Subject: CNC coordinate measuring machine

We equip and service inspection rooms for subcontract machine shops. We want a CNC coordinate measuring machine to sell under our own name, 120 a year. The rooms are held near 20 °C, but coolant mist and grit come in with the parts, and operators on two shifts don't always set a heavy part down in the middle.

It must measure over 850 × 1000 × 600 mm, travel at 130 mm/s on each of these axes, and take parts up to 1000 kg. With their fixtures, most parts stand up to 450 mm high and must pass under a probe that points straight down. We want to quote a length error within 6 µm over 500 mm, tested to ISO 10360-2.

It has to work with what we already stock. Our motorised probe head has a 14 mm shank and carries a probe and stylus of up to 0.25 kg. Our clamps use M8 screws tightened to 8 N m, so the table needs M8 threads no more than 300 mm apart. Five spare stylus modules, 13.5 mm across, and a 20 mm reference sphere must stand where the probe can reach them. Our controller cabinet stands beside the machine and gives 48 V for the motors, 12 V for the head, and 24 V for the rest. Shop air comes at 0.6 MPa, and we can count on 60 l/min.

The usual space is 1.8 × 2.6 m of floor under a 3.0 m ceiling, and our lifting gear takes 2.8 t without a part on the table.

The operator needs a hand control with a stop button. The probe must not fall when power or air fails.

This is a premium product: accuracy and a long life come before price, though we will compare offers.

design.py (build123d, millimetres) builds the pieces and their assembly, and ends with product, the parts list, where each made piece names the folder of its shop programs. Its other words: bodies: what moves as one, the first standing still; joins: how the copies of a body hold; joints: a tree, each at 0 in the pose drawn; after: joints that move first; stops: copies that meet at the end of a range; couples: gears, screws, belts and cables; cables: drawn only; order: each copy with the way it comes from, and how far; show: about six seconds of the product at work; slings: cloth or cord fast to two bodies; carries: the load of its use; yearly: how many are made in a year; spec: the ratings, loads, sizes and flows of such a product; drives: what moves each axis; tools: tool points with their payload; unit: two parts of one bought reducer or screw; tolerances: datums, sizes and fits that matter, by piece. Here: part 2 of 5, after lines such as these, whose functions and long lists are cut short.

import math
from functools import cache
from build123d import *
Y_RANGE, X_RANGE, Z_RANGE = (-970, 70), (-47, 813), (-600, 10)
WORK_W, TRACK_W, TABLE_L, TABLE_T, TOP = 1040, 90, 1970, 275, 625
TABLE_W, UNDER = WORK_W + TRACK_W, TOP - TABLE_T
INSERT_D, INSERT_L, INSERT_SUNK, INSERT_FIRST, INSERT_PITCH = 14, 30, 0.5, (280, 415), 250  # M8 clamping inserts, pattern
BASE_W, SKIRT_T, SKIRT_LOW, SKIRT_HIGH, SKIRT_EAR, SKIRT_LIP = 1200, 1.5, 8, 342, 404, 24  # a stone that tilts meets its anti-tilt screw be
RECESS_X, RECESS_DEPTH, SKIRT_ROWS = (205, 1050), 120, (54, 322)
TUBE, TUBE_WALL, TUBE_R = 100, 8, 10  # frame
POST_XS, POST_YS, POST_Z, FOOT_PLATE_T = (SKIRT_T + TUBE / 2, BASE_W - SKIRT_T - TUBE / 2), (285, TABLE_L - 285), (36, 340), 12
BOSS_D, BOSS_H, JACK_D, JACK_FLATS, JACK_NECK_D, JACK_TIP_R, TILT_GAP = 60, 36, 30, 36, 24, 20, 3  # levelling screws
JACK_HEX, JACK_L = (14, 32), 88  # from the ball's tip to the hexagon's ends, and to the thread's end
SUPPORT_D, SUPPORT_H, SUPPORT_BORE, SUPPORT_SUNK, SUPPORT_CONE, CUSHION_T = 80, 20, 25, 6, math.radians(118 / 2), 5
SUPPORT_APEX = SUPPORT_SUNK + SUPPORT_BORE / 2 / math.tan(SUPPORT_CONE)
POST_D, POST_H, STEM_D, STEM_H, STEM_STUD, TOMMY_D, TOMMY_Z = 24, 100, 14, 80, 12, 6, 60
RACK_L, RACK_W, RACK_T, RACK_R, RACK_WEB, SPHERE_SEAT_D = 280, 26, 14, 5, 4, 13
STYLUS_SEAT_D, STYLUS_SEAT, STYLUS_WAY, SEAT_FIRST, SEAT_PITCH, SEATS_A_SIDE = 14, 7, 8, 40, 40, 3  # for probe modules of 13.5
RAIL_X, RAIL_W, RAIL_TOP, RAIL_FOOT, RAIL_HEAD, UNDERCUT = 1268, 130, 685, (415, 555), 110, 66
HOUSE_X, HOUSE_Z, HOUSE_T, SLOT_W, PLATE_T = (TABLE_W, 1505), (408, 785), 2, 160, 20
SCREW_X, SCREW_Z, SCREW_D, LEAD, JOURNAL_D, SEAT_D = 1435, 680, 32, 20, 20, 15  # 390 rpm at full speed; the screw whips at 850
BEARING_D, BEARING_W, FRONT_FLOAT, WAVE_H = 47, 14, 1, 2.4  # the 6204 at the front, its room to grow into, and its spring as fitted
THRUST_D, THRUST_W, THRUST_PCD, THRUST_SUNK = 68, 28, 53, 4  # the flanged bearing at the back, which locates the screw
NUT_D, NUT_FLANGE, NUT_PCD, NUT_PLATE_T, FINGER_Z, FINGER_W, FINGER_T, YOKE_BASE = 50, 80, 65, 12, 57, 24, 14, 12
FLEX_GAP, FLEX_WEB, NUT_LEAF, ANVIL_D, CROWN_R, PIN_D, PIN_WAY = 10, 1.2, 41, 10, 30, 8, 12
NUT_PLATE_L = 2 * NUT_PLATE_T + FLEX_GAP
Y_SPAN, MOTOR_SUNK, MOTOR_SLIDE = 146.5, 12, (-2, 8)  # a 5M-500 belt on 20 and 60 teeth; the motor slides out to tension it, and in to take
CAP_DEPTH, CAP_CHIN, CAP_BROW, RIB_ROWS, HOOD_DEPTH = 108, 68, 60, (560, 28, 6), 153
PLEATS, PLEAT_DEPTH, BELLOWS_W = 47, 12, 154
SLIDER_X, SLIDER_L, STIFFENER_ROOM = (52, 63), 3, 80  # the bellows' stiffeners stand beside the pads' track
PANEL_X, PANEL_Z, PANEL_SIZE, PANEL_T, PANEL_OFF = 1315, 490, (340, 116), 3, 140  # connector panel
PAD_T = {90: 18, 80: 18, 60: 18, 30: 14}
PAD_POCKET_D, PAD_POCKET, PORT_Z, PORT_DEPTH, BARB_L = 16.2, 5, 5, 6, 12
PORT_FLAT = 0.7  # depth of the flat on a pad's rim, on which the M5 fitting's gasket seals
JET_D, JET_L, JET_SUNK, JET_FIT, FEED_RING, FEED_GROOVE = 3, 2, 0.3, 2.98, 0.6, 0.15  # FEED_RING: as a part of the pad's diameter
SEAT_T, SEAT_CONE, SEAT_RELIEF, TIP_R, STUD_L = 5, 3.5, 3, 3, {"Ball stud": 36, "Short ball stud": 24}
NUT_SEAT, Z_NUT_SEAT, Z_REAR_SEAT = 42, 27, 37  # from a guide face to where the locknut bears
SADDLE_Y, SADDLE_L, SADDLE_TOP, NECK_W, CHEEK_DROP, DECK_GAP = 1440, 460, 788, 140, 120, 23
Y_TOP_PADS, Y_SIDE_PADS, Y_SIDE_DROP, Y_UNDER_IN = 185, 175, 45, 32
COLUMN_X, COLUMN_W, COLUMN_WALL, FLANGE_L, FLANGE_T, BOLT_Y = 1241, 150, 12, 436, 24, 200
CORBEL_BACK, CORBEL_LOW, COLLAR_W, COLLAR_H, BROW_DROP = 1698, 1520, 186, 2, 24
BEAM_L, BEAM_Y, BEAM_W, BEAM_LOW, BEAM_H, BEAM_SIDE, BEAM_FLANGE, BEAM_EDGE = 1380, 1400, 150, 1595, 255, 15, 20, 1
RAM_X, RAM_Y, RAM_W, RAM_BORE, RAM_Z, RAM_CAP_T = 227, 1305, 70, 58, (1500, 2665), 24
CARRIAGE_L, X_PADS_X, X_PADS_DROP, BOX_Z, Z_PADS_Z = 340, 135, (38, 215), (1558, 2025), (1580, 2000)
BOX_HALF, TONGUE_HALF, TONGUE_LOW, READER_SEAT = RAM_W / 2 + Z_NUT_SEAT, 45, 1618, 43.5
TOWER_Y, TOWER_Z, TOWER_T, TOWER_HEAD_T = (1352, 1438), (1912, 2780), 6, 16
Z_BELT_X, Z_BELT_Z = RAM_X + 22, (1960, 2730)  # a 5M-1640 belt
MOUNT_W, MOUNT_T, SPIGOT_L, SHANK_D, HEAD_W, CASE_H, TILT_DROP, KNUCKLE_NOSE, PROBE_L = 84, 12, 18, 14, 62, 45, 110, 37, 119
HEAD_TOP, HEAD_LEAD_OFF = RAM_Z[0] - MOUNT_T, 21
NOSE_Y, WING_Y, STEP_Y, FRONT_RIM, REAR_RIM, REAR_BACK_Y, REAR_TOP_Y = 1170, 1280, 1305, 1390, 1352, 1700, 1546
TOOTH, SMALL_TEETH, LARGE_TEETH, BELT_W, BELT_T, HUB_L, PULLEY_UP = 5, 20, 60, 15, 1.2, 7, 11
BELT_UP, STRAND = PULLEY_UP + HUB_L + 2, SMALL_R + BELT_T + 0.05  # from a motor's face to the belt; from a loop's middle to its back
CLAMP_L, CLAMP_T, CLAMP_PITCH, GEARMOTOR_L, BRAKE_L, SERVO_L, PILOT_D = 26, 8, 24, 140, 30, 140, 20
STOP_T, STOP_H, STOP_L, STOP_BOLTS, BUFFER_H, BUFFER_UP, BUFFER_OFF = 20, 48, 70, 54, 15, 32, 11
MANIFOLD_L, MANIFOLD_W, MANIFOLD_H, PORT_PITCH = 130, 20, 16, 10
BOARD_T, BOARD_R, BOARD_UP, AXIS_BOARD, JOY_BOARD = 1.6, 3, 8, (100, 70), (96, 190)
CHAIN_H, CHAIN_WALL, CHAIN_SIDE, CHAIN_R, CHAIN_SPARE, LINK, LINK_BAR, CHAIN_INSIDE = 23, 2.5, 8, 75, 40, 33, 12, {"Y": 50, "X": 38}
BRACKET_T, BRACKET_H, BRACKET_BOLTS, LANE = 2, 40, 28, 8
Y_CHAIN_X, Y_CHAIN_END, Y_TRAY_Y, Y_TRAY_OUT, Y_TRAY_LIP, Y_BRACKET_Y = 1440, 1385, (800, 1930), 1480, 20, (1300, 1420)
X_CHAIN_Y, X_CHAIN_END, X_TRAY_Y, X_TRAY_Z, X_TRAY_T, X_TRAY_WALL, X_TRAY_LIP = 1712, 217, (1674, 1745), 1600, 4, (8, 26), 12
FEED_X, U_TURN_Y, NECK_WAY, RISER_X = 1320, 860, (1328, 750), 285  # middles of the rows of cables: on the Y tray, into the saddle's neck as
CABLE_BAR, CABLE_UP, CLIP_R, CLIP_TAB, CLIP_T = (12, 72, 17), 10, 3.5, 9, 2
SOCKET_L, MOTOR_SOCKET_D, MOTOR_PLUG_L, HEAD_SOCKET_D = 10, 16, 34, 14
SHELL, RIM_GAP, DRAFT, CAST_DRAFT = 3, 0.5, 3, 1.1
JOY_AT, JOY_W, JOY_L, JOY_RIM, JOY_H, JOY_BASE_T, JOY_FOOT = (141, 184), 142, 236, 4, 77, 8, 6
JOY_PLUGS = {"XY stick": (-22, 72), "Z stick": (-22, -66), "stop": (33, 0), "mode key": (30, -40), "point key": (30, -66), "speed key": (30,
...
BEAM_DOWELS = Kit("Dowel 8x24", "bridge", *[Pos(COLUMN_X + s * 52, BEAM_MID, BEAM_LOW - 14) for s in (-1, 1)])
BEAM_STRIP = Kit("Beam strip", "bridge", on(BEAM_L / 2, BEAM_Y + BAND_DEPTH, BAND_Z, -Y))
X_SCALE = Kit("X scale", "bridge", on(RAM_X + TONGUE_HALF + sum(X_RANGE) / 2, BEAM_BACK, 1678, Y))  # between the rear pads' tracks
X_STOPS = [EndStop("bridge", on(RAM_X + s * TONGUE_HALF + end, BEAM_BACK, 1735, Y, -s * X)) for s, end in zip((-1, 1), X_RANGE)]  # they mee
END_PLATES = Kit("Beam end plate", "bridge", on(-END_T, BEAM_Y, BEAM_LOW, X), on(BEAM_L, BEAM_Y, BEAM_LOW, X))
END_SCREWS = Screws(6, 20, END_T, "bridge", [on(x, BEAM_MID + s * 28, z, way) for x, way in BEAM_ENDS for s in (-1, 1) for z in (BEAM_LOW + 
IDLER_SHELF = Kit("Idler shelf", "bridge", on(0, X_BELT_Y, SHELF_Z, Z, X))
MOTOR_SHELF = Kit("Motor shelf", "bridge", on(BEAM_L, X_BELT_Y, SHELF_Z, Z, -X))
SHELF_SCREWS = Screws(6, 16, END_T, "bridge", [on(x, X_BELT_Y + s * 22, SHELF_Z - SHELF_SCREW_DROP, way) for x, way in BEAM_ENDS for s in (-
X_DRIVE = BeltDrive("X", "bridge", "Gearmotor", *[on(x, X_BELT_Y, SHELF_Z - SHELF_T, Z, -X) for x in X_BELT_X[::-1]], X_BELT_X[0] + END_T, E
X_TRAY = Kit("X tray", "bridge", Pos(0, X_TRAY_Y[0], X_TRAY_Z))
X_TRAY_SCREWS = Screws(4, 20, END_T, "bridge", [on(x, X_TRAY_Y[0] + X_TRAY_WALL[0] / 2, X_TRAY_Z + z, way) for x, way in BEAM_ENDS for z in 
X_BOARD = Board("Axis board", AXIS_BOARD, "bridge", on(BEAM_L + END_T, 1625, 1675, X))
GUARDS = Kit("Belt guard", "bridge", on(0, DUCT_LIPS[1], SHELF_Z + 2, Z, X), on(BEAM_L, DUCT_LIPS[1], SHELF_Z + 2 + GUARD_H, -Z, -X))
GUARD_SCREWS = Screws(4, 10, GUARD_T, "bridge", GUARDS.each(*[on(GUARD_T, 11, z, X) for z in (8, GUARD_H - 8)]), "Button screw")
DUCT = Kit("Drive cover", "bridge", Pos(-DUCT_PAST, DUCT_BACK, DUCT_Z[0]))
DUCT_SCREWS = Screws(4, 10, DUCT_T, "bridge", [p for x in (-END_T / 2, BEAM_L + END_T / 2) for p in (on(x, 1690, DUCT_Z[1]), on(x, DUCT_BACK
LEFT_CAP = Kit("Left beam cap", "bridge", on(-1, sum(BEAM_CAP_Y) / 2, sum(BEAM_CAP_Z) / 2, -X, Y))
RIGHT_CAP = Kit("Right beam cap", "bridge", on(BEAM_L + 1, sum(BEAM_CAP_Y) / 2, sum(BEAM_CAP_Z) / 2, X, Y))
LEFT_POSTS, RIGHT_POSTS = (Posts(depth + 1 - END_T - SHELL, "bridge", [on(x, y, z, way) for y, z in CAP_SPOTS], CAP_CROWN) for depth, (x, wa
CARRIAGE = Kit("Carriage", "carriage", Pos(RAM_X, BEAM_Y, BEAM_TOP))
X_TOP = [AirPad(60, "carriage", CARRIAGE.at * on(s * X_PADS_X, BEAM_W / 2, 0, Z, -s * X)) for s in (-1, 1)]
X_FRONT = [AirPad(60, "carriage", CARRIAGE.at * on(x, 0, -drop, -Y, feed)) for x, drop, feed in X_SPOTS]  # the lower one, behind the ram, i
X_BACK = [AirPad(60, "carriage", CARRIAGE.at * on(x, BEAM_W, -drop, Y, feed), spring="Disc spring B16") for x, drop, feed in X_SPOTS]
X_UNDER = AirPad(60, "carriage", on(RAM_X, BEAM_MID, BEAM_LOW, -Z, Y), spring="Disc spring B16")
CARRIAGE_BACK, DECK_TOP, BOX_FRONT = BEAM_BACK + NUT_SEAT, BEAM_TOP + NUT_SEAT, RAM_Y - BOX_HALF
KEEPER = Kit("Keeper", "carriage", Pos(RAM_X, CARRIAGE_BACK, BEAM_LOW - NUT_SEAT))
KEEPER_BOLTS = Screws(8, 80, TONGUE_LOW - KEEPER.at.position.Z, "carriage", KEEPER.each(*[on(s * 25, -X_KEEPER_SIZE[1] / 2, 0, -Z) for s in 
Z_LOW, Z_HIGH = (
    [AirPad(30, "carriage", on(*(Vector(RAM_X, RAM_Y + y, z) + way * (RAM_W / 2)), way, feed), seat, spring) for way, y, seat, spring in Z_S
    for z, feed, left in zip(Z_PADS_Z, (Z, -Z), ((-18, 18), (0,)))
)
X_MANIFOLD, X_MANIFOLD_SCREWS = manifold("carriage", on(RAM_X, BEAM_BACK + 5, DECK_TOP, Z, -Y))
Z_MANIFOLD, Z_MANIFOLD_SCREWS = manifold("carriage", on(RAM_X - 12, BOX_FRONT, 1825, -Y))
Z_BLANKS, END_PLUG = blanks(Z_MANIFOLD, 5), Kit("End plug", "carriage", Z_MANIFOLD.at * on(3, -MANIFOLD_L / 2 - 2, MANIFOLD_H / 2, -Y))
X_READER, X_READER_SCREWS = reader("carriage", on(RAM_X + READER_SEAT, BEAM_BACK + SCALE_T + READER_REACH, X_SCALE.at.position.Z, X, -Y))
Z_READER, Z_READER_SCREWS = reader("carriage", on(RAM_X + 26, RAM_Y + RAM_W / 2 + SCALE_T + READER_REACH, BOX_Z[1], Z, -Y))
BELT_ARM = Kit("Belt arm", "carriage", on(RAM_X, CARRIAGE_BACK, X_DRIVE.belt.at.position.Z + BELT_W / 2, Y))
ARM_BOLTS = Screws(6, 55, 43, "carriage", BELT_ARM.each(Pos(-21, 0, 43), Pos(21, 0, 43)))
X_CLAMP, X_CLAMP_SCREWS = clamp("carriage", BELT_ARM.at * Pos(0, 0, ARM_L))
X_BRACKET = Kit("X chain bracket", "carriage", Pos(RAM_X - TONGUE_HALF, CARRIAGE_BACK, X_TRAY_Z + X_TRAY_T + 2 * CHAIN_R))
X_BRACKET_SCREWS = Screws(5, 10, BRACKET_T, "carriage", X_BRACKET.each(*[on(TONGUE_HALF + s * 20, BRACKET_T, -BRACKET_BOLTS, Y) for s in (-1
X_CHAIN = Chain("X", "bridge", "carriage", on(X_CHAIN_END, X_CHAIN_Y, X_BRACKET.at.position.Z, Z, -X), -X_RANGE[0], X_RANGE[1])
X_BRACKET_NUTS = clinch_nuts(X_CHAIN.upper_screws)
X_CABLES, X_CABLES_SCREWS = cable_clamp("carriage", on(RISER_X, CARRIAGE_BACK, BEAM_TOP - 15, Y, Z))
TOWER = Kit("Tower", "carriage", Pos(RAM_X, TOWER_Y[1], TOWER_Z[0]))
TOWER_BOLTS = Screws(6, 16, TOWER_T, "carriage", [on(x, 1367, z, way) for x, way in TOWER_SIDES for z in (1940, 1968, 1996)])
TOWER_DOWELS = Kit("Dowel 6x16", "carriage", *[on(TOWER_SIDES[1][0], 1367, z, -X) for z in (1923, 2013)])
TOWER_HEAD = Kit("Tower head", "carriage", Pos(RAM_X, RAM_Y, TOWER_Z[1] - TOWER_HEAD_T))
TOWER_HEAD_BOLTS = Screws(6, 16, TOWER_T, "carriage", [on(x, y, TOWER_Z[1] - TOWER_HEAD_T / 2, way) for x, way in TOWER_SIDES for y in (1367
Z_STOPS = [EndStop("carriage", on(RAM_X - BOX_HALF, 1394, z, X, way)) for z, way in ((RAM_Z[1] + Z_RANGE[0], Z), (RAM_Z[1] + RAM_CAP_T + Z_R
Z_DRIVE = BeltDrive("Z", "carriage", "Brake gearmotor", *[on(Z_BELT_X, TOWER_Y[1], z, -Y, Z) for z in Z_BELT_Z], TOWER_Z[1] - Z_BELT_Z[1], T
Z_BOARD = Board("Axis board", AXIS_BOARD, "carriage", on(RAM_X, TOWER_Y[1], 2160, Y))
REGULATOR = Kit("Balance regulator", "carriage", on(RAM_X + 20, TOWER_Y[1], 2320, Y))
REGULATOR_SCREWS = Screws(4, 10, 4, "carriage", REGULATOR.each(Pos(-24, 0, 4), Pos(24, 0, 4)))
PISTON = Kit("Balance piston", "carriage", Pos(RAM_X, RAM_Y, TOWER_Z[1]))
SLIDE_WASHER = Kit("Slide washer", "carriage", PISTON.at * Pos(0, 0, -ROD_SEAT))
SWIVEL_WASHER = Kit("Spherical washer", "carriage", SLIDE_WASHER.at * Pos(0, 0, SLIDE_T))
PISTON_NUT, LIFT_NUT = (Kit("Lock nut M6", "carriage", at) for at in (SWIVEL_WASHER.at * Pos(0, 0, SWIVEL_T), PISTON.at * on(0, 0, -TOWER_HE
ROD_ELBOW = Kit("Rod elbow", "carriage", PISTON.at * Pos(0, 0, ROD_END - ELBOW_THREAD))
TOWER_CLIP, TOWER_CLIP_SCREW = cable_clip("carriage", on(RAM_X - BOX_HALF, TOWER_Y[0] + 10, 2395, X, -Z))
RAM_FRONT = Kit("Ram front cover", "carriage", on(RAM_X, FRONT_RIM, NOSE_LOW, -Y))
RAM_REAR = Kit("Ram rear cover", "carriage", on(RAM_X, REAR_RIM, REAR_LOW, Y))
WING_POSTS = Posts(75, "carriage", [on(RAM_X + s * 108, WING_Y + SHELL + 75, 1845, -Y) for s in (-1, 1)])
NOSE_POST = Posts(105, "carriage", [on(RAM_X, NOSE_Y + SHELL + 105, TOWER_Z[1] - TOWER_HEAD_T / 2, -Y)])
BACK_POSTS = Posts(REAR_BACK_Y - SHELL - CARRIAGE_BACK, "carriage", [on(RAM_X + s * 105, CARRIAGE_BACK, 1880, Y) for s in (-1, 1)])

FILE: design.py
TOP_POST = Posts(REAR_TOP_Y - SHELL - TOWER_Y[1], "carriage", [on(RAM_X, TOWER_Y[1], 2754, Y)])
WEB_WAYS = {"low switch": (-30, 2000), "high switch": (-30, 2754), "reader": (54.5, 2031), "head": (-52, 2440)}  # cable holes in the tower: x from the ram, z
WEB_WAY_D, BUSHES = 11, Kit("Cable bush", "carriage", *[on(RAM_X + x, TOWER_Y[1], z, Y) for x, z in WEB_WAYS.values()])

# Ram and probe head
RAM = Kit("Ram", "ram", Pos(RAM_X, RAM_Y, RAM_Z[0]))
Z_SCALE = Kit("Z scale", "ram", on(Z_READER.at.position.X, RAM_Y + RAM_W / 2, BOX_Z[1] + 6 - sum(Z_RANGE) / 2, Y, Z))
RAM_CAP = Kit("Ram cap", "ram", Pos(RAM_X, RAM_Y, RAM_Z[1]))
RAM_CAP_SCREWS = Screws(5, 35, RAM_CAP_T, "ram", RAM_CAP.each(*[p * Pos(0, 0, RAM_CAP_T) for p in CORNER_HOLES]))
BARREL = Kit("Balance barrel", "ram", RAM_CAP.at)
CAP_LEFT = RAM_W / 2 + 6
CAP_CLIP, CAP_CLIP_SCREW = cable_clip("ram", RAM_CAP.at * on(-CAP_LEFT, -HEAD_LEAD_OFF, RAM_CAP_T / 2, -X, Z))
Z_CLAMP, Z_CLAMP_SCREWS = clamp("ram", on(Z_BELT_X - STRAND, Z_DRIVE.belt.at.position.Y - BELT_W / 2, RAM_Z[1] + RAM_CAP_T / 2, X, Z))
MOUNT = Kit("Head mount", "ram", RAM.at)
MOUNT_SCREWS = Screws(5, 16, 6, "ram", MOUNT.each(*[p * on(0, 0, -6, -Z) for p in CORNER_HOLES]))
SHANK_GRUB = Kit("Set screw M5x8", "ram", MOUNT.at * on(SHANK_D / 2 - 1 + 8, 0, -MOUNT_T / 2, X))
HEAD_CASE = Kit("Head case", "ram", Pos(RAM_X, RAM_Y, HEAD_TOP))
HEAD_PLUG = Kit("Head plug", "ram", HEAD_CASE.at)
HEAD_BODY = Kit("Head swivel", "swivel", HEAD_CASE.at * Pos(0, 0, -TILT_DROP))
KNUCKLE = Kit("Head knuckle", "knuckle", HEAD_BODY.at)
PROBE = Kit("Touch probe", "knuckle", KNUCKLE.at * Pos(0, 0, -KNUCKLE_NOSE))
TIP = point(PROBE.at, z=-PROBE_L + 2)

# Joystick box
JOY_CASE = Kit("Joystick case", "frame", Pos(*JOY_AT, TOP + JOY_RIM))
JOY_BASE = Kit("Joystick base", "frame", Pos(*JOY_AT, TOP + JOY_FOOT))
JOY_FEET = Kit("Rubber foot", "frame", *JOY_BASE.each(*GridLocations(JOY_W - 2 * JOY_FEET_IN, JOY_L - 2 * JOY_FEET_IN, 2, 2).locations))
JOY_POSTS = Posts(JOY_H - SHELL - JOY_FOOT - JOY_BASE_T, "frame", JOY_BASE.each(*[p * Pos(0, 0, JOY_BASE_T) for p in GridLocations(JOY_W - 32, JOY_L - 32, 2, 2).locations]))
JOY_PCB = Board("Joystick board", JOY_BOARD, "frame", JOY_BASE.at * Pos(0, 0, JOY_BASE_T))
JOY_PANEL = Pos(*JOY_AT, TOP + JOY_H)
STICKS, STOP_BUTTON, KEYS = (Kit(name, "frame", *[JOY_PANEL * Pos(*xy) for plug, xy in JOY_PLUGS.items() if plug.endswith(word)]) for name, word in (("Joystick", "stick"), ("Stop button", "stop"), ("Key", "key")))
STICK_NUTS = Kit("Panel nut", "frame", *STICKS.each(on(0, 0, -SHELL, -Z)), *STOP_BUTTON.each(on(0, 0, -SHELL, -Z)))
KEY_NUTS = Kit("Nut M12x1", "frame", *KEYS.each(on(0, 0, -SHELL, -Z)))
GRIP = Kit("Carrying grip", "frame", JOY_PANEL * on(GRIP_X, 3, 0, Z, Y))
GRIP_SCREWS = Screws(4, 12, SHELL, "frame", GRIP.each(*[on(s * GRIP_PITCH / 2, 0, -SHELL, -Z) for s in (-1, 1)]))
LEAD_GLAND = Kit("Lead gland", "frame", JOY_CASE.at * Pos(6, -JOY_L / 2, 0) * Rot(-DRAFT, 0, 0) * on(0, SHELL - GLAND_WALL, GLAND_UP, -Y))
LEAD_NUT = Kit("Nut M12x1.5", "frame", LEAD_GLAND.at * on(0, 0, -GLAND_WALL, -Z))


# ---------------------------------------------------------------- features
def slab(x0, x1, y0, y1, z0, z1, mode=Mode.ADD):
    """A block between six faces."""
    with Locations((min(x0, x1), min(y0, y1), min(z0, z1))):
        Box(abs(x1 - x0), abs(y1 - y0), abs(z1 - z0), align=Align.MIN, mode=mode)


def rod(d, z0, z1, places=(Pos(),), mode=Mode.ADD):
    """Cylinders from z0 to z1 along the axes of places."""
    with Locations(*[p * Pos(0, 0, z0) for p in places]):
        Cylinder(d / 2, z1 - z0, align=STANDING, mode=mode)


def sink(places, d, start, end):
    """Holes from start to end below each place."""
    rod(d, -end, -start, places, CUT)


def tap(places, d, start, end, pitch=None):
    """Threads to that depth, with the tapping drill three pitches deeper."""
    pitch = pitch or PITCH[d]
    sink(places, d, start, end)
    sink(places, d - pitch, end, end + 3 * pitch)


def clear_for(screws, piece, head=0, depth=30):
    """Clearance holes for screws, counterbored if head gives a diameter."""
    sink(piece.sees(screws), CLEAR[screws.d], -1, screws.grip + 1)
    if head:
        sink(piece.sees(screws), head, -depth, 0)


def tap_for(screws, piece):
    tap(piece.sees(screws), screws.d, screws.grip, screws.length + 2 * PITCH[screws.d])


def stud_holes(pads, piece):
    """M12 x 1 through the wall behind each pad."""
    for p in pads:
        sink(piece.sees(p.nut), 12, -1, p.nut_seat - PAD_T[p.d])


def sketch(plane, *corners, radius=0, grow=0):
    """A polygon, moved outward by grow and then rounded."""
    with BuildSketch(plane) as s:
        Polygon(*corners, align=None)
        if grow:
            offset(amount=grow, kind=Kind.INTERSECTION)
        if radius:
            fillet(s.vertices(), radius)
    return s.sketch


def box_corners(u0, u1, v0, v1):
    return (u0, v0), (u1, v0), (u1, v1), (u0, v1)


def turn(*corners, mode=Mode.ADD):
    """Revolves a profile of (radius, z) about z."""
    revolve(sketch(Plane.XZ, *corners), Axis.Z, mode=mode)


def hexagon(flats, z0, z1, mode=Mode.ADD):
    with BuildSketch(Plane.XY.offset(z0)) as s:
        RegularPolygon(flats / 2, 6, major_radius=False)
    extrude(s.sketch, z1 - z0, mode=mode)


def slot(place, length, width, depth, radius=None):
    """A milled pocket below a place, long along its own x."""
    with BuildSketch(Plane(place)) as s:
        if radius:
            RectangleRounded(length, width, radius)
        elif length > width:
            SlotOverall(length, width)
        else:
            Circle(width / 2)
    extrude(s.sketch, -depth, mode=CUT)


def keyed_socket(place, d):
    """A threaded boss with a key in its mouth."""
    rod(d, -4, SOCKET_L, [place])
    rod(d - 3, 2, SOCKET_L, [place], CUT)
    with Locations(place * Pos(0, d / 2 - 2, 2)):
        Box(2, 2, SOCKET_L - 2, align=STANDING)


def keyed_nose(place, d):
    """The room for such a socket in its plug."""
    rod(d, 2, SOCKET_L, [place], CUT)
    rod(d - 3.2, 2, SOCKET_L, [place])
    with Locations(place * Pos(0, d / 2 - 2, 2)):
        Box(2.2, 2.2, SOCKET_L - 2, align=STANDING, mode=CUT)


def square_tube(w, h, wall, radius, length):
    with BuildSketch() as s:
        RectangleRounded(w, h, radius)
        RectangleRounded(w - 2 * wall, h - 2 * wall, radius - wall, mode=CUT)
    extrude(s.sketch, length)


def folded(plane, corners, t, length):
    """Sheet along a line of corners, lying on its left, with an inside radius of one thickness."""
    line = [Vector(c) for c in corners]
    left = [Z.cross((b - a).normalized()) * t for a, b in zip(line, line[1:])]
    shifts = [left[0], *(a + b for a, b in zip(left, left[1:])), left[-1]]
    other = [p + s for p, s in zip(line, shifts)]
    with BuildSketch(plane) as s:
        Polygon(*line, *other[::-1], align=None)
        for k in range(1, len(line) - 1):
            outside, inside = (line, other) if left[k - 1].cross(left[k]).Z > 0 else (other, line)
            for corner, radius in ((outside[k], 2 * t), (inside[k], t)):
                fillet(s.vertices().sort_by_distance(corner)[0], radius)
    extrude(s.sketch, length, dir=plane.z_dir)


def drafted(outline, half, mode=Mode.ADD):
    """A casting's section, drawn both ways from its parting at x = 0."""
    for way in (X, -X):
        face = outline.faces()[0]
        extrude(face if face.normal_at().dot(way) > 0 else -face, half, taper=CAST_DRAFT, mode=mode)


def lobe(plan, height, radius, wall, past, crown=None, crease=None):
    """One drafted, round-edged swelling of a formed cover on z = 0: its outside, or with wall its inside. crown: its side view as (y, z), where that isn't flat; crease."""
    lean = math.tan(math.radians(DRAFT))
    with BuildPart() as p:
        base = sketch(Plane.XY.offset(-past), *plan, grow=past * lean - wall * math.hypot(1, lean)).faces()[0]
        extrude(base if base.normal_at().Z > 0 else -base, height - wall + past + bool(crown), taper=DRAFT)
        if crown:
            extrude(sketch(Plane.YZ, *crown, grow=-wall), 1000, both=True, mode=Mode.INTERSECT)
        blend = []
        if crease:
            fillet(p.edges().filter_by(Axis.X).sort_by_distance((0, *crease))[0], 2 * radius + wall)
            blend = p.edges().filter_by(Axis.X).sort_by_distance((0, *crease))[:2]
        fillet(p.edges().filter_by(lambda e: e.center().Z > 0.01 - past and e not in blend), radius - wall)
    return p.part


def formed(form, y0=-2000, y1=2000, rim=0):
    """A vacuum-formed wall over form(wall, past), trimmed at its rim and between y0 and y1."""
    add(form(0, 2))
    add(form(SHELL, 6), mode=CUT)
    slab(-1000, 1000, y0, y1, rim, 1000, Mode.INTERSECT)


def groove(plane, u, top, wall, width=4, depth=2):
    """A V-rib pressed into a flat face, running along the plane's normal."""
    slope = width / depth
    foot = top - depth - wall * math.hypot(1, 1 / slope)
    extrude(sketch(plane, (u, foot), (u + slope * (top + 1 - foot), top + 1), (u - slope * (top + 1 - foot), top + 1)), 1000, both=True, mode=CUT)


# ---------------------------------------------------------------- stand
def make_stand_leg():
    with BuildPart() as p:
        square_tube(TUBE, TUBE, TUBE_WALL, TUBE_R, POST_Z[1] - POST_Z[0])
        tap_for(SIDE_SCREWS, STAND_LEGS)
    return p.part


def make_long_rail():
    with BuildPart() as p:
        square_tube(TUBE, TUBE, TUBE_WALL, TUBE_R, POST_YS[1] - POST_YS[0] - TUBE)
        tap_for(SIDE_SCREWS, LONG_RAILS)
    return p.part


def make_cross_rail():
    length = POST_XS[1] - POST_XS[0] - TUBE
    with BuildPart() as p:
        square_tube(TUBE, TUBE, TUBE_WALL, TUBE_R, length)
        sink([on(0, -TUBE / 2, length / 2, -Y)], 6, 0, TUBE_WALL)  # vents the welded tube
    return p.part


def make_foot_plate():
    with BuildPart() as p:
        with BuildSketch():
            RectangleRounded(TUBE, TUBE, TUBE_R)
            Circle(20 / 2, mode=CUT)  # M20
        extrude(amount=FOOT_PLATE_T)
    return p.part


def make_support_boss():
    with BuildPart() as p:
        rod(BOSS_D, 0, BOSS_H)
        chamfer(p.edges().filter_by(GeomType.CIRCLE).sort_by(Axis.Z)[-1], 1)
        rod(JACK_D, 0, BOSS_H, mode=CUT)  # M30 x 1.5
    return p.part


JACK_SHOULDER = JACK_NECK_D / 2, math.sqrt(JACK_TIP_R**2 - JACK_NECK_D**2 / 4) - JACK_TIP_R

def support_screw_blank():
    """M30 x 1.5 with a ball tip, as turned."""
    r, corner, (top, low) = JACK_D / 2, JACK_FLATS / math.sqrt(3), JACK_HEX
    with BuildPart() as p:
        with BuildSketch(Plane.XZ):
            with BuildLine():
                RadiusArc((0, 0), JACK_SHOULDER, JACK_TIP_R)
                Polyline(
                    JACK_SHOULDER, (JACK_NECK_D / 2, -top), (JACK_FLATS / 2 - 0.5, -top), (corner + 0.2, -top - 2), (corner + 0.2, 2 - low), (JACK_FLATS / 2 - 0.5, -low),
                    (r - 1.2, -low), (r - 1.2, -low - 4), (r, -low - 4), (r, 1.5 - JACK_L), (r - 1.5, -JACK_L), (0, -JACK_L), (0, 0),
                )
            make_face()
        revolve(axis=Axis.Z)
    return p.part


def make_support_screw():
    """Its greased ball turns in the pad, so the cushion stands still on the stone: 36 N m lift the heaviest corner."""
    with BuildPart() as p:
        add(support_screw_blank())
        hexagon(JACK_FLATS, -JACK_L, 0, Mode.INTERSECT)
    return p.part


def make_support_pad():
    r, bore = SUPPORT_D / 2, SUPPORT_BORE / 2
    with BuildPart() as p:
        turn((0, SUPPORT_APEX), (bore, SUPPORT_SUNK), (bore, 0), (r - 1, 0), (r, 1), (r, SUPPORT_H - 1), (r - 1, SUPPORT_H), (0, SUPPORT_H))
    return p.part


def make_support_cushion():
    with BuildPart() as p:
        rod(SUPPORT_D - 2, 0, CUSHION_T)
    return p.part


def side_fold(hand, high):
    return Plane.XY, [(hand * SKIRT_LIP, TABLE_L), (0, TABLE_L), (0, 0), (hand * SKIRT_LIP, 0)][::hand], SKIRT_T, high - SKIRT_LOW


def end_fold(hand):
    deep = hand * (RECESS_DEPTH - SKIRT_T)
    return Plane.XY, [(5, 0), (RECESS_X[0], 0), (RECESS_X[0], deep), (RECESS_X[1], deep), (RECESS_X[1], 0), (BASE_W - 5, 0)][::hand], SKIRT_T, SKIRT_EAR - SKIRT_LOW


LEFT_FOLD, RIGHT_FOLD, FRONT_FOLD, REAR_FOLD, EAR_X = side_fold(1, SKIRT_HIGH), side_fold(-1, SKIRT_EAR), end_fold(1), end_fold(-1), TABLE_W + 4


def side_skirt(piece, fold):
    with BuildPart() as p:
        folded(*fold)
        for screws in (SIDE_SCREWS, FRONT_SCREWS, REAR_SCREWS):
            clear_for(screws, piece)
    return p.part


def make_left_skirt():
    return side_skirt(LEFT_SKIRT, LEFT_FOLD)


def make_right_skirt():
    return side_skirt(RIGHT_SKIRT, RIGHT_FOLD)


def end_skirt(piece, fold, *nuts):
    """Two posts with a kick recess between; the ear closes the gap beside the stone."""
    with BuildPart() as p:
        folded(*fold)
        slab(0, EAR_X, -200, 200, SKIRT_HIGH - SKIRT_LOW, SKIRT_EAR, CUT)
        for kit in nuts:
            sink(piece.sees(kit), CLINCH_HOLE, -1, SKIRT_T + 1)
    return p.part


def make_front_skirt():
    return end_skirt(FRONT_SKIRT, FRONT_FOLD, FRONT_CLINCH)


def make_rear_skirt():
    return end_skirt(REAR_SKIRT, REAR_FOLD, REAR_CLINCH, AIR_CLINCH)


# ---------------------------------------------------------------- table
def make_granite_table():
    with BuildPart() as p:
        slab(0, TABLE_W, 0, TABLE_L, 0, TABLE_T)
        chamfer(p.edges(), 3)
        sink(TABLE.sees(INSERTS), INSERT_D + 0.1, -INSERT_SUNK, INSERT_L)
        tap_for(RAIL_BOLTS, TABLE)
        rod(16.1, 0, 31, TABLE.sees(RAIL_DOWELS), CUT)
    return p.part


def make_table_insert():
    r = INSERT_D / 2
    with BuildPart() as p:
        turn((0, -INSERT_L), (r - 0.5, -INSERT_L), (r, 0.5 - INSERT_L), (r, -0.5), (r - 0.5, 0), (0, 0))
        for z in (-10, -20):  # keys for the adhesive
            turn(*box_corners(r - 0.8, r, z - 1.5, z + 1.5), mode=CUT)
        tap([Pos()], 8, 0, 20)  # M8 x 1.25 clamping thread
    return p.part


def on_stud(length):
    """Corners (radius, z) of an M8 stud under z = 0, with its run-out."""
    return (0, -length), (3, -length), (4, 1 - length), (4, -3), (3, -3), (3, 0)


TOMMY_HOLE = on(POST_D / 2, 0, TOMMY_Z, X)


def make_sphere_post():
    """It screws into a table insert, and is tightened with a bar through its cross hole."""
    r, top = POST_D / 2, STEM_D / 2 + 1
    with BuildPart() as p:
        turn(*on_stud(16), (r - 0.5, 0), (r, 0.5), (r, POST_H - 2 * (r - top)), (top, POST_H), (0, POST_H))
        tap([Pos(0, 0, POST_H)], 8, 0, STEM_STUD + 2)
        sink([TOMMY_HOLE], TOMMY_D, 0, POST_D)
    return p.part


def make_rack_stem():
    r = STEM_D / 2
    with BuildPart() as p:
        turn(*on_stud(STEM_STUD), (r - 0.5, 0), (r, 0.5), (r, STEM_H - 0.5), (r - 0.5, STEM_H), (0, STEM_H))
        tap([Pos(0, 0, STEM_H)], 6, 0, 10)
    return p.part


STYLUS_SEATS = [Pos(0, s * (SEAT_FIRST + k * SEAT_PITCH), RACK_T) for s in (-1, 1) for k in range(SEATS_A_SIDE)]
STYLUS_WAYS = [(seat * Pos(-RACK_W / 2 + STYLUS_WAY / 2, 0), RACK_W, STYLUS_WAY, RACK_T) for seat in STYLUS_SEATS]


def make_stylus_rack():
    """A module hangs by its collar in each seat; lifted clear, its stylus leaves by the slot toward the table. The sphere's stem screws the bar down."""
    with BuildPart() as p:
        with BuildSketch():
            RectangleRounded(RACK_W, RACK_L, RACK_R)
        extrude(amount=RACK_T)
        sink(STYLUS_SEATS, STYLUS_SEAT_D, 0, STYLUS_SEAT)
        for way in STYLUS_WAYS:
            slot(*way)
        rod(CLEAR[6], 0, RACK_WEB, mode=CUT)
        rod(SPHERE_SEAT_D, RACK_WEB, RACK_T, mode=CUT)
    return p.part


def make_reference_sphere():
    with BuildPart() as p:
        turn((0, -8 - RACK_WEB), (3, -8 - RACK_WEB), (3, 0), (6, 0), (3, 12), (3, 18), (0, 18))
        with Locations((0, 0, 27)):
            Sphere(10)
    return p.part


def make_fixture_plate():
    with BuildPart() as p:
        Box(330, 300, 30, align=STANDING)
        fillet(p.edges().filter_by(Axis.Z), 12)
    return p.part


def make_fixture_block():
    with BuildPart() as p:
        Box(270, 260, 120, align=STANDING)
        chamfer(p.edges().filter_by(Axis.Z), 6)
    return p.part


WORK_PLAN, WORK_H = (270, 260), 66


def make_workpiece():
    with BuildPart() as p:
        Box(*WORK_PLAN, WORK_H, align=STANDING)
        chamfer(p.edges().filter_by(Axis.Z), 10)
        slot(on(20, -130, WORK_H / 2, -Y), 130, 36, 8, 6)
    return p.part


def make_stylus_tree():
    with BuildPart() as p:
        turn((0, 0), (14, 0), (14, 34), (5, 38), (2, 68), (0, 68))
        rod(6, 0, 48, [on(0, 0, 20, X)])
        with Locations((0, 0, 70), (50, 0, 20)):
            Sphere(4)
    return p.part


# ---------------------------------------------------------------- Y guideway
def make_granite_rail():
    """Dowelled, bonded and bolted to the table, and lapped with it afterwards. Its head overhangs outward for the hold-down pads."""
    half, web, side, foot, ledge = RAIL_W / 2, RAIL_WEB - RAIL_X, TABLE_W - RAIL_X, *(z - RAIL_TOP for z in RAIL_FOOT)
    section = (side, foot), (web, foot), (web, -RAIL_HEAD), (half, -RAIL_HEAD), (half, -2), (half - 2, 0), (2 - half, 0), (-half, -2), (-half, ledge), (side, ledge)
    with BuildPart() as p:
        extrude(sketch(Plane.XZ, *section), TABLE_L - 2 * PLATE_T, dir=Y)
        clear_for(RAIL_BOLTS, RAIL, 28)
        rod(16, 0, 64, RAIL.sees(RAIL_DOWELS), CUT)
        for screws in RAIL_THREADS:
            tap_for(screws, RAIL)
    return p.part


RAIL_THREADS = [FRONT_BOLTS, REAR_BOLTS, Y_TRAY_SCREWS, *(s.bolts for s in Y_STOPS)]
LEAD_WAY, FEED_NOTCH, WAY_R = (1350, 530), (60, 435), 8  # cable ways in the rear plate: a hole at (x, z), and the width and top of a notch
PLATE_R, BEARING_WAY, FRONT_SEAT = 4, 41, FRONT_FLOAT + BEARING_W + WAVE_H
SLACK, SLOT_MIDDLE = MOTOR_SLIDE[1] - MOTOR_SLIDE[0], Pos(sum(MOTOR_SLIDE) / 2, 0)
SERVO_SEAT = REAR_PLATE.sees(SERVO)[0] * SLOT_MIDDLE * on(0, 0, -MOTOR_SUNK, -Z)
# pockets, each as place, length, width and depth
SERVO_POCKETS = [(SERVO_SEAT, 61 + SLACK, 61, MOTOR_SUNK), (SERVO_SEAT * Pos(0, 0, -MOTOR_SUNK), PILOT_D + 2 + SLACK, PILOT_D + 2, PLATE_T - MOTOR_SUNK)]
SERVO_SLOTS = [(hole * SLOT_MIDDLE, CLEAR[5] + SLACK, CLEAR[5], PLATE_T - MOTOR_SUNK) for hole in REAR_PLATE.sees(SERVO_SCREWS)]
LEAD_HOLE = Pos(SCREW_X - LEAD_WAY[0], LEAD_WAY[1] - SCREW_Z), 25
NOTCH_CORNERS = box_corners(SCREW_X - FEED_X - FEED_NOTCH[0] / 2, SCREW_X - FEED_X + FEED_NOTCH[0] / 2, -300, FEED_NOTCH[1] - SCREW_Z)
THRUST_SEAT = on(0, 0, -PLATE_T, -Z)


def plate_corners(hand):
    x0, x1 = sorted(hand * (x - SCREW_X) for x in (HOUSE_X[0] + HOUSE_T, HOUSE_X[1] - HOUSE_T))
    return box_corners(x0, x1, HOUSE_Z[0] + HOUSE_T - SCREW_Z, HOUSE_Z[1] - HOUSE_T - SCREW_Z)


def guide_plate(piece, hand, bolts, *tapped_for):
    """An end wall of the guideway, about the screw's axis."""
    extrude(sketch(Plane.XY, *plate_corners(hand), radius=PLATE_R), PLATE_T, dir=-Z)
    rod(BEARING_WAY, -PLATE_T, 0, mode=CUT)
    clear_for(bolts, piece)
    for screws in (INNER_SCREWS, OUTER_SCREWS, *tapped_for):
        tap_for(screws, piece)


def bearing_seat(place, d, depth):
    """H7, with a lead-in."""
    sink([place], d, 0, depth)
    with Locations(place * Pos(0, 0, -0.5)):
        Cone(d / 2, d / 2 + 0.5, 0.5, align=STANDING, mode=CUT)


def make_front_plate():
    with BuildPart() as p:
        guide_plate(FRONT_PLATE, 1, FRONT_BOLTS, CAP_SCREWS, CHIN_POSTS, FACE_POSTS)
        bearing_seat(Pos(), BEARING_D, FRONT_SEAT)  # the bearing floats here
    return p.part


def make_rear_plate():
    with BuildPart() as p:
        guide_plate(REAR_PLATE, -1, REAR_BOLTS, THRUST_BOLTS, HOOD_POSTS, PANEL_POSTS, Y_BOARD.spacers)
        bearing_seat(THRUST_SEAT, THRUST_D, THRUST_SUNK)
        for pocket in SERVO_POCKETS + SERVO_SLOTS:
            slot(*pocket)
        sink(LEAD_HOLE[:1], LEAD_HOLE[1], 0, PLATE_T)
        extrude(sketch(Plane.XY, *NOTCH_CORNERS, radius=WAY_R), PLATE_T, dir=-Z, mode=CUT)
    return p.part


def make_bearing_cap():
    with BuildPart() as p:
        turn((BEARING_WAY / 2, 0), (36, 0), (36, 5), (35, 6), (BEARING_WAY / 2, 6))
        clear_for(CAP_SCREWS, BEARING_CAP)
    return p.part


HOUSE_H = HOUSE_Z[1] - HOUSE_Z[0]
INNER_FOLD = Plane.XZ.offset(-TABLE_L), [(RAIL_X - SLOT_W / 2 - HOUSE_X[0], 0), (0, 0), (0, TOP - 25 - HOUSE_Z[1])], HOUSE_T, TABLE_L
OUTER_FOLD = Plane.XZ.offset(-TABLE_L), [(BASE_W + 5 - HOUSE_X[1], -HOUSE_H), (0, -HOUSE_H), (0, 0), (RAIL_X + SLOT_W / 2 - HOUSE_X[1], 0)], HOUSE_T, TABLE_L


def make_inner_cover():
    with BuildPart() as p:
        folded(*INNER_FOLD)
        clear_for(INNER_SCREWS, INNER_COVER)
    return p.part


def make_outer_cover():
    with BuildPart() as p:
        folded(*OUTER_FOLD)
        clear_for(OUTER_SCREWS, OUTER_COVER)
    return p.part


HOUSE_PLAN = box_corners(HOUSE_X[0] - HOUSE_MID, HOUSE_X[1] - HOUSE_MID, 0, HOUSE_H)


def front_cap_form(wall, past):
    chin = (82, CAP_CHIN)
    crown = [(-50, -50), (HOUSE_H + 50, -50), (HOUSE_H + 50, CAP_DEPTH - CAP_BROW - 50), (HOUSE_H - CAP_BROW, CAP_DEPTH), (chin[0] + CAP_DEPTH - CAP_CHIN, CAP_DEPTH), chin, (-50, CAP_CHIN)]
    with BuildPart() as p:
        add(lobe(HOUSE_PLAN, CAP_DEPTH, 14, wall, past, crown, chin))
        first, pitch, count = RIB_ROWS
        for k in range(count):
            groove(Plane.YZ, first + k * pitch - HOUSE_Z[0], CAP_DEPTH, wall)
    return p.part


def make_front_cap():
    with BuildPart() as p:
        formed(front_cap_form, rim=RIM_GAP)
        for posts in (CHIN_POSTS, FACE_POSTS):
            clear_for(posts.screws, FRONT_CAP)
    return p.part


HOOD_WINDOW = REAR_HOOD.sees(PANEL)[0] * Pos(20, 0, HOOD_DEPTH - PANEL_OFF), 260, 84, SHELL + 1, 12
PANEL_HOLES = [(at.position.X, at.position.Y, d) for kits, d in ((SOCKETS, 22.3), ([GLANDS], 16.3), ([PANEL_POSTS], CLEAR[5])) for kit in kits for at in PANEL.sees(kit)]


def rear_hood_form(wall, past):
    return lobe(HOUSE_PLAN, HOOD_DEPTH, 10, wall, past)


def make_rear_hood():
    with BuildPart() as p:
        formed(rear_hood_form, rim=RIM_GAP)
        clear_for(HOOD_POSTS.screws, REAR_HOOD)
        slot(*HOOD_WINDOW)
    return p.part


def make_connector_panel():
    with BuildPart() as p:
        with BuildSketch():
            RectangleRounded(*PANEL_SIZE, PLATE_R)
            for x, y, d in PANEL_HOLES:
                with Locations((x, y)):
                    Circle(d / 2, mode=CUT)
        extrude(amount=PANEL_T)
    return p.part


def make_bellows(length):
    """An arch of pleated, coated fabric with a frame at each end; every second pleat has a stiffener whose two sliders ride on the rail.
    Both are alike; the pleats are drawn equally deep at any length."""
    high, low = HOUSE_Z[1] - RAIL_TOP - 1, 6
    with BuildPart() as p:
        for wall, mode in ((0, Mode.ADD), (1, CUT)):
            for k in range(2 * PLEATS + 1):
                fold = k % 2 * PLEAT_DEPTH
                with BuildSketch(Plane.XY.offset(k * length / 2 / PLEATS)):
                    with Locations((0, low - wall)):
                        Rectangle(BELLOWS_W - fold - 2 * wall, high - low - fold, align=(Align.CENTER, Align.MIN))
            loft(ruled=True, mode=mode)
        for z in (0, length - 1):
            slab(0.5 - BELLOWS_W / 2, BELLOWS_W / 2 - 0.5, high - 40, high - 0.5, z, z + 1)
        crests = [Plane.XY.offset(k * length / PLEATS - 0.5) for k in range(1, PLEATS, 2)]
        with BuildSketch(*crests):
            Polygon(*box_corners(0.5 - BELLOWS_W / 2, BELLOWS_W / 2 - 0.5, low + 1, high - 0.5), align=None)
            Rectangle(2 * SLIDER_X[0], 2 * STIFFENER_ROOM, mode=CUT)
        extrude(amount=1)
        with Locations(*[plane.location * Pos(s * sum(SLIDER_X) / 2, 0, 0.5) for plane in crests for s in (-1, 1)]):
            Box(SLIDER_X[1] - SLIDER_X[0], low + 4, SLIDER_L, align=(Align.CENTER, Align.MIN, Align.CENTER))
    return p.part


def make_stop_block():
    with BuildPart() as p:
        Box(STOP_T, STOP_L, STOP_H, align=STANDING)
        clear_for(Y_STOPS[0].bolts, Y_STOPS[0].block)
        for side, d in ((-1, 5), (1, 8)):  # M5 for the buffer, M8 x 1 for the switch
            sink([on(STOP_T / 2, side * BUFFER_OFF, BUFFER_UP, X)], d, 0, STOP_T)
    return p.part


# ---------------------------------------------------------------- cable chains
Y_TRAY_FOLD = Plane.XZ.offset(Y_TRAY_Y[0] - Y_TRAY_Y[1]), [(0, BRACKET_H), (0, 0), (Y_TRAY_OUT - RAIL_WEB, 0), (Y_TRAY_OUT - RAIL_WEB, Y_TRAY_LIP)], BRACKET_T, Y_TRAY_Y[1] - Y_TRAY_Y[0]
Y_BRACKET_FOLD = Plane.XZ.offset(Y_BRACKET_Y[0] - Y_BRACKET_Y[1]), [(0, BRACKET_H), (0, 0), (Y_TRAY_OUT - RAIL_X - CHEEK, 0)], BRACKET_T, Y_BRACKET_Y[1] - Y_BRACKET_Y[0]
X_BRACKET_FOLD = Plane.YZ, [(X_TRAY_Y[1] - X_TRAY_T - CARRIAGE_BACK, 0), (0, 0), (0, -BRACKET_H)], BRACKET_T, 2 * TONGUE_HALF
X_TRAY_W = X_TRAY_Y[1] - X_TRAY_Y[0]
X_TRAY_SECTION = (0, 0), (X_TRAY_W, 0), (X_TRAY_W, X_TRAY_LIP), (X_TRAY_W - X_TRAY_T, X_TRAY_LIP), (X_TRAY_W - X_TRAY_T, X_TRAY_T), (X_TRAY_WALL[0], X_TRAY_T), X_TRAY_WALL, (0, X_TRAY_WALL[1])


def chain_sheet(piece, fold, screws, nuts):
    """Screwed on by its upright leg, with two clinch nuts for the chain's end link."""
    with BuildPart() as p:
        folded(*fold)
        clear_for(screws, piece)
        sink(piece.sees(nuts), CLINCH_HOLE, -1, BRACKET_T + 1)
    return p.part


def make_y_tray():
    return chain_sheet(Y_TRAY, Y_TRAY_FOLD, Y_TRAY_SCREWS, Y_TRAY_NUTS)


def make_y_chain_bracket():
    return chain_sheet(Y_BRACKET, Y_BRACKET_FOLD, Y_BRACKET_SCREWS, Y_BRACKET_NUTS)


def make_x_chain_bracket():
    return chain_sheet(X_BRACKET, X_BRACKET_FOLD, X_BRACKET_SCREWS, X_BRACKET_NUTS)


def make_x_tray():
    """An extruded trough from end plate to end plate."""
    with BuildPart() as p:
        extrude(sketch(Plane.YZ, *X_TRAY_SECTION), BEAM_L, dir=X)
        for screws in (X_TRAY_SCREWS, X_CHAIN.lower_screws):
            tap_for(screws, X_TRAY)
    return p.part


def make_chain_run(chain, run, way):
    """From the open end link to the middle of the bend, which goes up (1) or down (-1). The links' side plates are drawn as one band."""
    pivot, count = Vector(run, CHAIN_H / 2 + way * CHAIN_R), round(math.pi / 2 * CHAIN_R / LINK)
    with BuildPart() as p:
        for wall, wide, mode in ((0, chain.inside + 2 * CHAIN_SIDE, Mode.ADD), (CHAIN_WALL, chain.inside, CUT)):
            half = CHAIN_H / 2 - wall
            with BuildSketch(Plane.XZ):
                with Locations(pivot):
                    Circle(CHAIN_R + half)
                    Circle(CHAIN_R - half, mode=CUT)
                    Rectangle(2 * CHAIN_R, 2 * CHAIN_R, align=(Align.MIN, Align.MAX if way > 0 else Align.MIN), mode=Mode.INTERSECT)
                with Locations((0, CHAIN_H / 2)):
                    Rectangle(run, 2 * half, align=(Align.MIN, Align.CENTER))
            extrude(amount=wide / 2, both=True, mode=mode)
        straight = [Pos(run - (k + 0.5) * LINK, 0, CHAIN_H / 2) for k in range(int(run / LINK) - 1)]
        bent = [Pos(run, 0, pivot.Y) * Rot(0, -way * 90 * (k + 0.5) / count, 0) * Pos(0, 0, -way * CHAIN_R) for k in range(count)]
        with Locations(*straight, *bent):  # between the crossbars
            Box(LINK - LINK_BAR, chain.inside, 2 * CHAIN_H, mode=CUT)
        slab(0, 2 * LINK_BAR, -chain.inside / 2, chain.inside / 2, CHAIN_WALL, CHAIN_H, CUT)
        sink(chain.holes, CLEAR[5], 0, CHAIN_WALL)
    return p.part


def make_cable_clamp():
    wide, long, high = CABLE_BAR
    with BuildPart() as p:
        Box(wide, long, high, align=STANDING)
        slot(on(wide / 2, 0, CABLE_UP, X), CHAIN_INSIDE["Y"], LANE, wide)  # its rubber lining closes on each cable
        clear_for(Y_CABLES_SCREWS, Y_CABLES)
    return p.part


def make_cable_clip():
    with BuildPart() as p:
        with BuildSketch(Plane.YZ):
            Rectangle(CLIP_TAB + 5, CLIP_T, align=Align.MIN)
            with Locations((0, CLIP_R)):
                Circle(CLIP_R)
                Circle(CLIP_R - 1, mode=CUT)
        extrude(amount=5, both=True)
        clear_for(CAP_CLIP_SCREW, CAP_CLIP)
    return p.part


# ---------------------------------------------------------------- air bearings
def make_air_pad(d):
    """The air goes from the port through the orifice, and a cross and a ring of V-grooves spread it under the face."""
    t, r, pocket, ring, v = PAD_T[d], d / 2, PAD_POCKET_D / 2, FEED_RING * d / 2, FEED_GROOVE
    with BuildPart() as p:
        turn((0, 0), (r - 0.5, 0), (r, 0.5), (r, t - 2), (r - 2, t), (pocket + 0.5, t), (pocket, t - 0.5), (pocket, t - PAD_POCKET), (0, t - PAD_POCKET))
        slab(r - PORT_FLAT, r + 1, -r, r, 0, t, CUT)
        port = [pad_port(d)]
        sink(port, 5, 0, PORT_DEPTH)  # M5 port
        sink(port, 5 - PITCH[5], PORT_DEPTH, r + 2)
        rod(JET_FIT, 0, PORT_Z, mode=CUT)
        turn((ring - 2 * v, -v), (ring + 2 * v, -v), (ring, v), mode=CUT)
        for plane in (Plane.XZ, Plane.YZ):
            extrude(sketch(plane, (-2 * v, -v), (2 * v, -v), (0, v)), ring - v / 3, both=True, mode=CUT)
    return p.part


def make_orifice():
    with BuildPart() as p:
        turn((0.1, 0), (JET_D / 2, 0), (JET_D / 2, JET_L - 0.2), (JET_D / 2 - 0.2, JET_L), (0.6, JET_L), (0.1, 0.3))
    return p.part


def make_ball_seat():
    r = PAD_POCKET_D / 2 - 0.05
    with BuildPart() as p:
        turn((0, 0), (r - 0.3, 0), (r, 0.3), (r, SEAT_T - 0.3), (r - 0.3, SEAT_T), (SEAT_CONE, SEAT_T), (0, SEAT_T - SEAT_CONE))
        rod(SEAT_RELIEF, 0, SEAT_T, mode=CUT)  # lets the grinding wheel run out
    return p.part


TIP_CONE, SOCKET_FLATS, SOCKET_DEPTH = math.radians(30), 5, 5
TIP_EDGE = TIP_R * math.cos(TIP_CONE), TIP_R * (1 - math.sin(TIP_CONE))
STUD_NECK = TIP_EDGE[1] + (6 - TIP_EDGE[0]) / math.tan(TIP_CONE)
BALL_TIP, CROWNED_TIP = (TIP_R, TIP_EDGE, STUD_NECK), (CROWN_R, (4, CROWN_R - math.sqrt(CROWN_R**2 - 4**2)), 4)


def stud(length, radius, edge, neck):
    """M12 x 1, with a hexagon socket and a hardened tip: a sphere of that radius as far as edge, and a cone to the neck."""
    with BuildPart() as p:
        with BuildSketch(Plane.XZ):
            with BuildLine():
                RadiusArc((0, 0), edge, -radius)
                Polyline(edge, (6, neck), (6, length - 0.8), (5.2, length), (0, length), (0, 0))
            make_face()
        revolve(axis=Axis.Z)
        rod(SOCKET_FLATS + 0.1, length - SOCKET_DEPTH - 2, length, mode=CUT)
        hexagon(SOCKET_FLATS, length - SOCKET_DEPTH, length, CUT)
    return p.part


def make_ball_stud(length):
    return stud(length, *BALL_TIP)


def make_thrust_stud():
    """Crowned, so that it bears the peak thrust on a flat anvil at 900 MPa."""
    return stud(STUD_L["Ball stud"], *CROWNED_TIP)


def make_disc_springs(t, high):
    """Two DIN 2093 discs, 16 x 8.2 x t, rim to rim."""
    cone = high / 2 - t
    with BuildPart() as p:
        turn((4.1, 0), (8, cone), (8, high - cone), (4.1, high), (4.1, high - t), (7.8, high / 2), (4.1, t))
    return p.part


def make_hose_barb():
    with BuildPart() as p:
        turn((1, -4), (2.5, -4), (2.5, 0), (2, 3), (1.5, 3), (1.5, BARB_L - 3), (2, BARB_L - 3), (1.4, BARB_L), (1, BARB_L))
        hexagon(7, 0, 3)
        rod(2, -4, BARB_L, mode=CUT)
    return p.part


# ---------------------------------------------------------------- bridge
NECK_H, SADDLE_PARTING, CHEEK_T = SADDLE_TOP - RAIL_TOP, DECK_GAP + 7, NUT_SEAT - 21
NECK_POCKET, TUBE_WINDOW = (on(0, 0, NECK_H, Z, Y), 350, 92, NECK_H - NUT_SEAT, 12), (on(0, 0, NUT_SEAT, Z, Y), MANIFOLD_L, 30, NUT_SEAT - DECK_GAP + 1, 12)
NECK_BAYS = [(on(0, s * (Y_TOP_PADS - 13), NECK_H, Z, Y), 60, 32, NECK_H - NUT_SEAT) for s in (-1, 1)]  # for the top pads' locknuts
NECK_WINDOW = on(NECK_W / 2 + 2, NECK_WAY[0] - SADDLE_Y, NECK_WAY[1] - RAIL_TOP, X), 64, 26, 28, 10  # for the cables


@cache
def saddle_casting():
    """Parted through the deck, with stock on the cheeks' sides and feet, the ends, top and floor."""
    length, pad_room, deck = SADDLE_L + 10, CHEEK - CHEEK_T, NUT_SEAT + 3
    with BuildPart() as p:
        for width, z in ((2 * CHEEK + 10, deck), (2 * CHEEK + 10, -CHEEK_DROP - 3), (NECK_W + 4, NECK_H + 3)):
            with BuildSketch(Plane(origin=(0, 0, SADDLE_PARTING), x_dir=X, z_dir=Z * (z - SADDLE_PARTING))):
                Rectangle(width, length)
            extrude(amount=abs(z - SADDLE_PARTING), taper=CAST_DRAFT)
        fillet(p.edges().filter_by(Axis.Y).filter_by(lambda e: abs(e.center().Z - deck) < 0.1 and abs(e.center().X) < NECK_W / 2 + 5), 4)
        extrude(sketch(Plane.XZ, (-pad_room, DECK_GAP), (-pad_room - 3.5, -160), (pad_room + 3.5, -160), (pad_room, DECK_GAP), radius=4), length, both=True, mode=CUT)
        with BuildSketch(Plane.XY.offset(NECK_H + 3)):
            RectangleRounded(NECK_W - 28, 2 * BOLT_Y - 24, 14)
        extrude(amount=deck - NECK_H - 3, taper=2, mode=CUT)
        fillet(p.faces().filter_by(Plane.XY).sort_by_distance((0, 0, deck))[0].edges(), 4)
    return p.part


def make_saddle():
    with BuildPart() as p:
        add(saddle_casting())
        slab(-CHEEK, CHEEK, -SADDLE_L / 2, SADDLE_L / 2, -CHEEK_DROP, NECK_H, Mode.INTERSECT)
        for pocket in (NECK_POCKET, *NECK_BAYS, TUBE_WINDOW, NECK_WINDOW):
            slot(*pocket)
        stud_holes(Y_TOP + Y_SIDE, SADDLE)
        sink(SADDLE.sees(COLUMN_DOWELS), DOWEL_FIT, -14, 2)
        sink(SADDLE.sees(YOKE_BOLTS), 8 - PITCH[8], YOKE_BASE, YOKE_BASE + CHEEK_T)
        for screws in (COLUMN_BOLTS, YOKE_BOLTS, Y_KEEPER_BOLTS, Y_BRACKET_SCREWS, Y_CABLES_SCREWS, Y_MANIFOLD_SCREWS, Y_READER_SCREWS):
            tap_for(screws, SADDLE)
    return p.part


YOKE_W, YOKE_HALF, DOWEL_FIT, PINCH_FREE = 90, FINGER_Z + FINGER_W / 2, 7.98, 45
PINCH_WAYS = [on(YOKE_BASE / 2, 0, s * YOKE_HALF, s * Z) for s in (-1, 1)]  # M6 for set screw and plunger, beyond a free length
NUT_PLATE_W, NUT_PLATE_R, NUT_WAY = YOKE_REACH - YOKE_BASE - 2, 8, NUT_D + 2
NUT_PLATE_CORNERS = box_corners(-NUT_PLATE_W, NUT_PLATE_W, -FINGER_Z - 9, FINGER_Z + 9)

def make_nut_yoke():
    """Four fingers whose studs push the nut plate along the screw, and let it yaw and wander across."""
    high, wide = YOKE_HALF, YOKE_W / 2
    with BuildPart() as p:
        slab(0, YOKE_BASE, -wide, wide, -high, high)
        for s in (-1, 1):
            for t in (-1, 1):
                slab(0, YOKE_REACH + FINGER_W / 2, s * NUT_PLATE_T, s * (NUT_PLATE_T + FINGER_T), t * (high - FINGER_W), t * high)
        sink(YOKE.sees(THRUST_NUTS), 12, 0, FINGER_T)
        rod(PIN_WAY, 0, YOKE_BASE, [on(0, 0, 0, X)], CUT)  # the pin in it keeps the nut from turning
        sink(PINCH_WAYS, CLEAR[6], 0, PINCH_FREE)
        sink(PINCH_WAYS, 6, PINCH_FREE, high)
        clear_for(YOKE_BOLTS, YOKE)
    return p.part


def make_nut_plate():
    """Two leaves joined by a thin web level with the screw: one carries the nut, the other the anvils. The web lets the nut pitch with the sagging screw, for 0.25 N m at 2 mrad."""
    wide, floor = NUT_PLATE_W + 1, -NUT_PLATE_T - FLEX_GAP
    with BuildPart() as p:
        extrude(sketch(Plane.XY, *NUT_PLATE_CORNERS, radius=NUT_PLATE_R), NUT_PLATE_L, dir=-Z)
        for s in (-1, 1):
            slab(-wide, wide, s * NUT_LEAF, s * YOKE_HALF, floor, 0, CUT)
            slab(-wide, wide, s * FLEX_WEB / 2, s * NUT_LEAF, floor, -NUT_PLATE_T, CUT)
        rod(NUT_D + 0.2, -NUT_PLATE_T, 0, mode=CUT)
        rod(NUT_WAY, -NUT_PLATE_L, -NUT_PLATE_T, mode=CUT)
        sink(NUT_PLATE.sees(NUT_SCREWS), 8, NUT_SCREWS.grip, NUT_SCREWS.grip + NUT_PLATE_T)
        sink(NUT_PLATE.sees(NUT_PIN), DOWEL_FIT, -26, 0)
        rod(ANVIL_D - 0.02, 0, NUT_PLATE_T, NUT_PLATE.sees(ANVILS), CUT)
    return p.part


def make_anvil():
    """A bearing roller, whose hard ends take the thrust studs."""
    with BuildPart() as p:
        rod(ANVIL_D, 0, NUT_PLATE_T)
        chamfer(p.edges().filter_by(GeomType.CIRCLE), 0.3)
    return p.part


COLUMN_H, BOLT_SEAT_Y, POST_SEAT_D, NUT_SEAT_D = BEAM_LOW - SADDLE_TOP, BOLT_Y - 18, 16, 24
BROW_H, BROW_BACK, CORBEL_REACH, CORBEL_H = COLUMN_H - BROW_DROP, BEAM_Y - SADDLE_Y, CORBEL_BACK - SADDLE_Y, CORBEL_LOW - SADDLE_TOP
# side view, from the middle of the foot: front wall, brow under the cover, head with its corbel, rear wall
COLUMN_SIDE = [(-163, FLANGE_T + 4), (-118, BROW_H), (BROW_BACK, BROW_H), (BROW_BACK, COLUMN_H + 4), (CORBEL_REACH + 4, COLUMN_H + 4), (CORBEL_REACH + 4, CORBEL_H), (170, 690), (170, FLANGE_T + 4)]
STUD_WAYS = [(on(RAIL_X - COLUMN_X, s * Y_TOP_PADS, 0, -Z), 26, 26, FLANGE_T + 8) for s in (-1, 1)]  # for spanner and key on the top pads' studs
COLUMN_MOUTHS = [(-140, 140, 45, -60, 40), (5, 240, 38, COLUMN_H - 40, COLUMN_H + 60)]  # y0, y1, half width, z0, z1: foot, head


@cache
def column_core():
    """The hollow, with a print through the foot and one through the head."""
    with BuildPart() as p:
        drafted(sketch(Plane.YZ, (-151, FLANGE_T), (-107, BROW_H - COLUMN_WALL), (-50, BROW_H - COLUMN_WALL), (-20, COLUMN_H - 26), (246, COLUMN_H - 26), (246, 740), (158, 698), (158, FLANGE_T), radius=8), COLUMN_W / 2 - COLUMN_WALL)
        fillet(p.edges().filter_by(lambda e: abs(e.center().X) > COLUMN_W / 2 - COLUMN_WALL - 0.1), 4)
        for y0, y1, half, z0, z1 in COLUMN_MOUTHS:
            drafted(sketch(Plane.YZ, *box_corners(y0, y1, z0, z1)), half)
    return p.part


@cache
def column_outside():
    half = FLANGE_L / 2
    with BuildPart() as p:
        drafted(sketch(Plane.YZ, (half, FLANGE_T + 4), (half, -4), (-half, -4), (-half, FLANGE_T + 4), *COLUMN_SIDE, radius=4), COLUMN_W / 2)
    return p.part
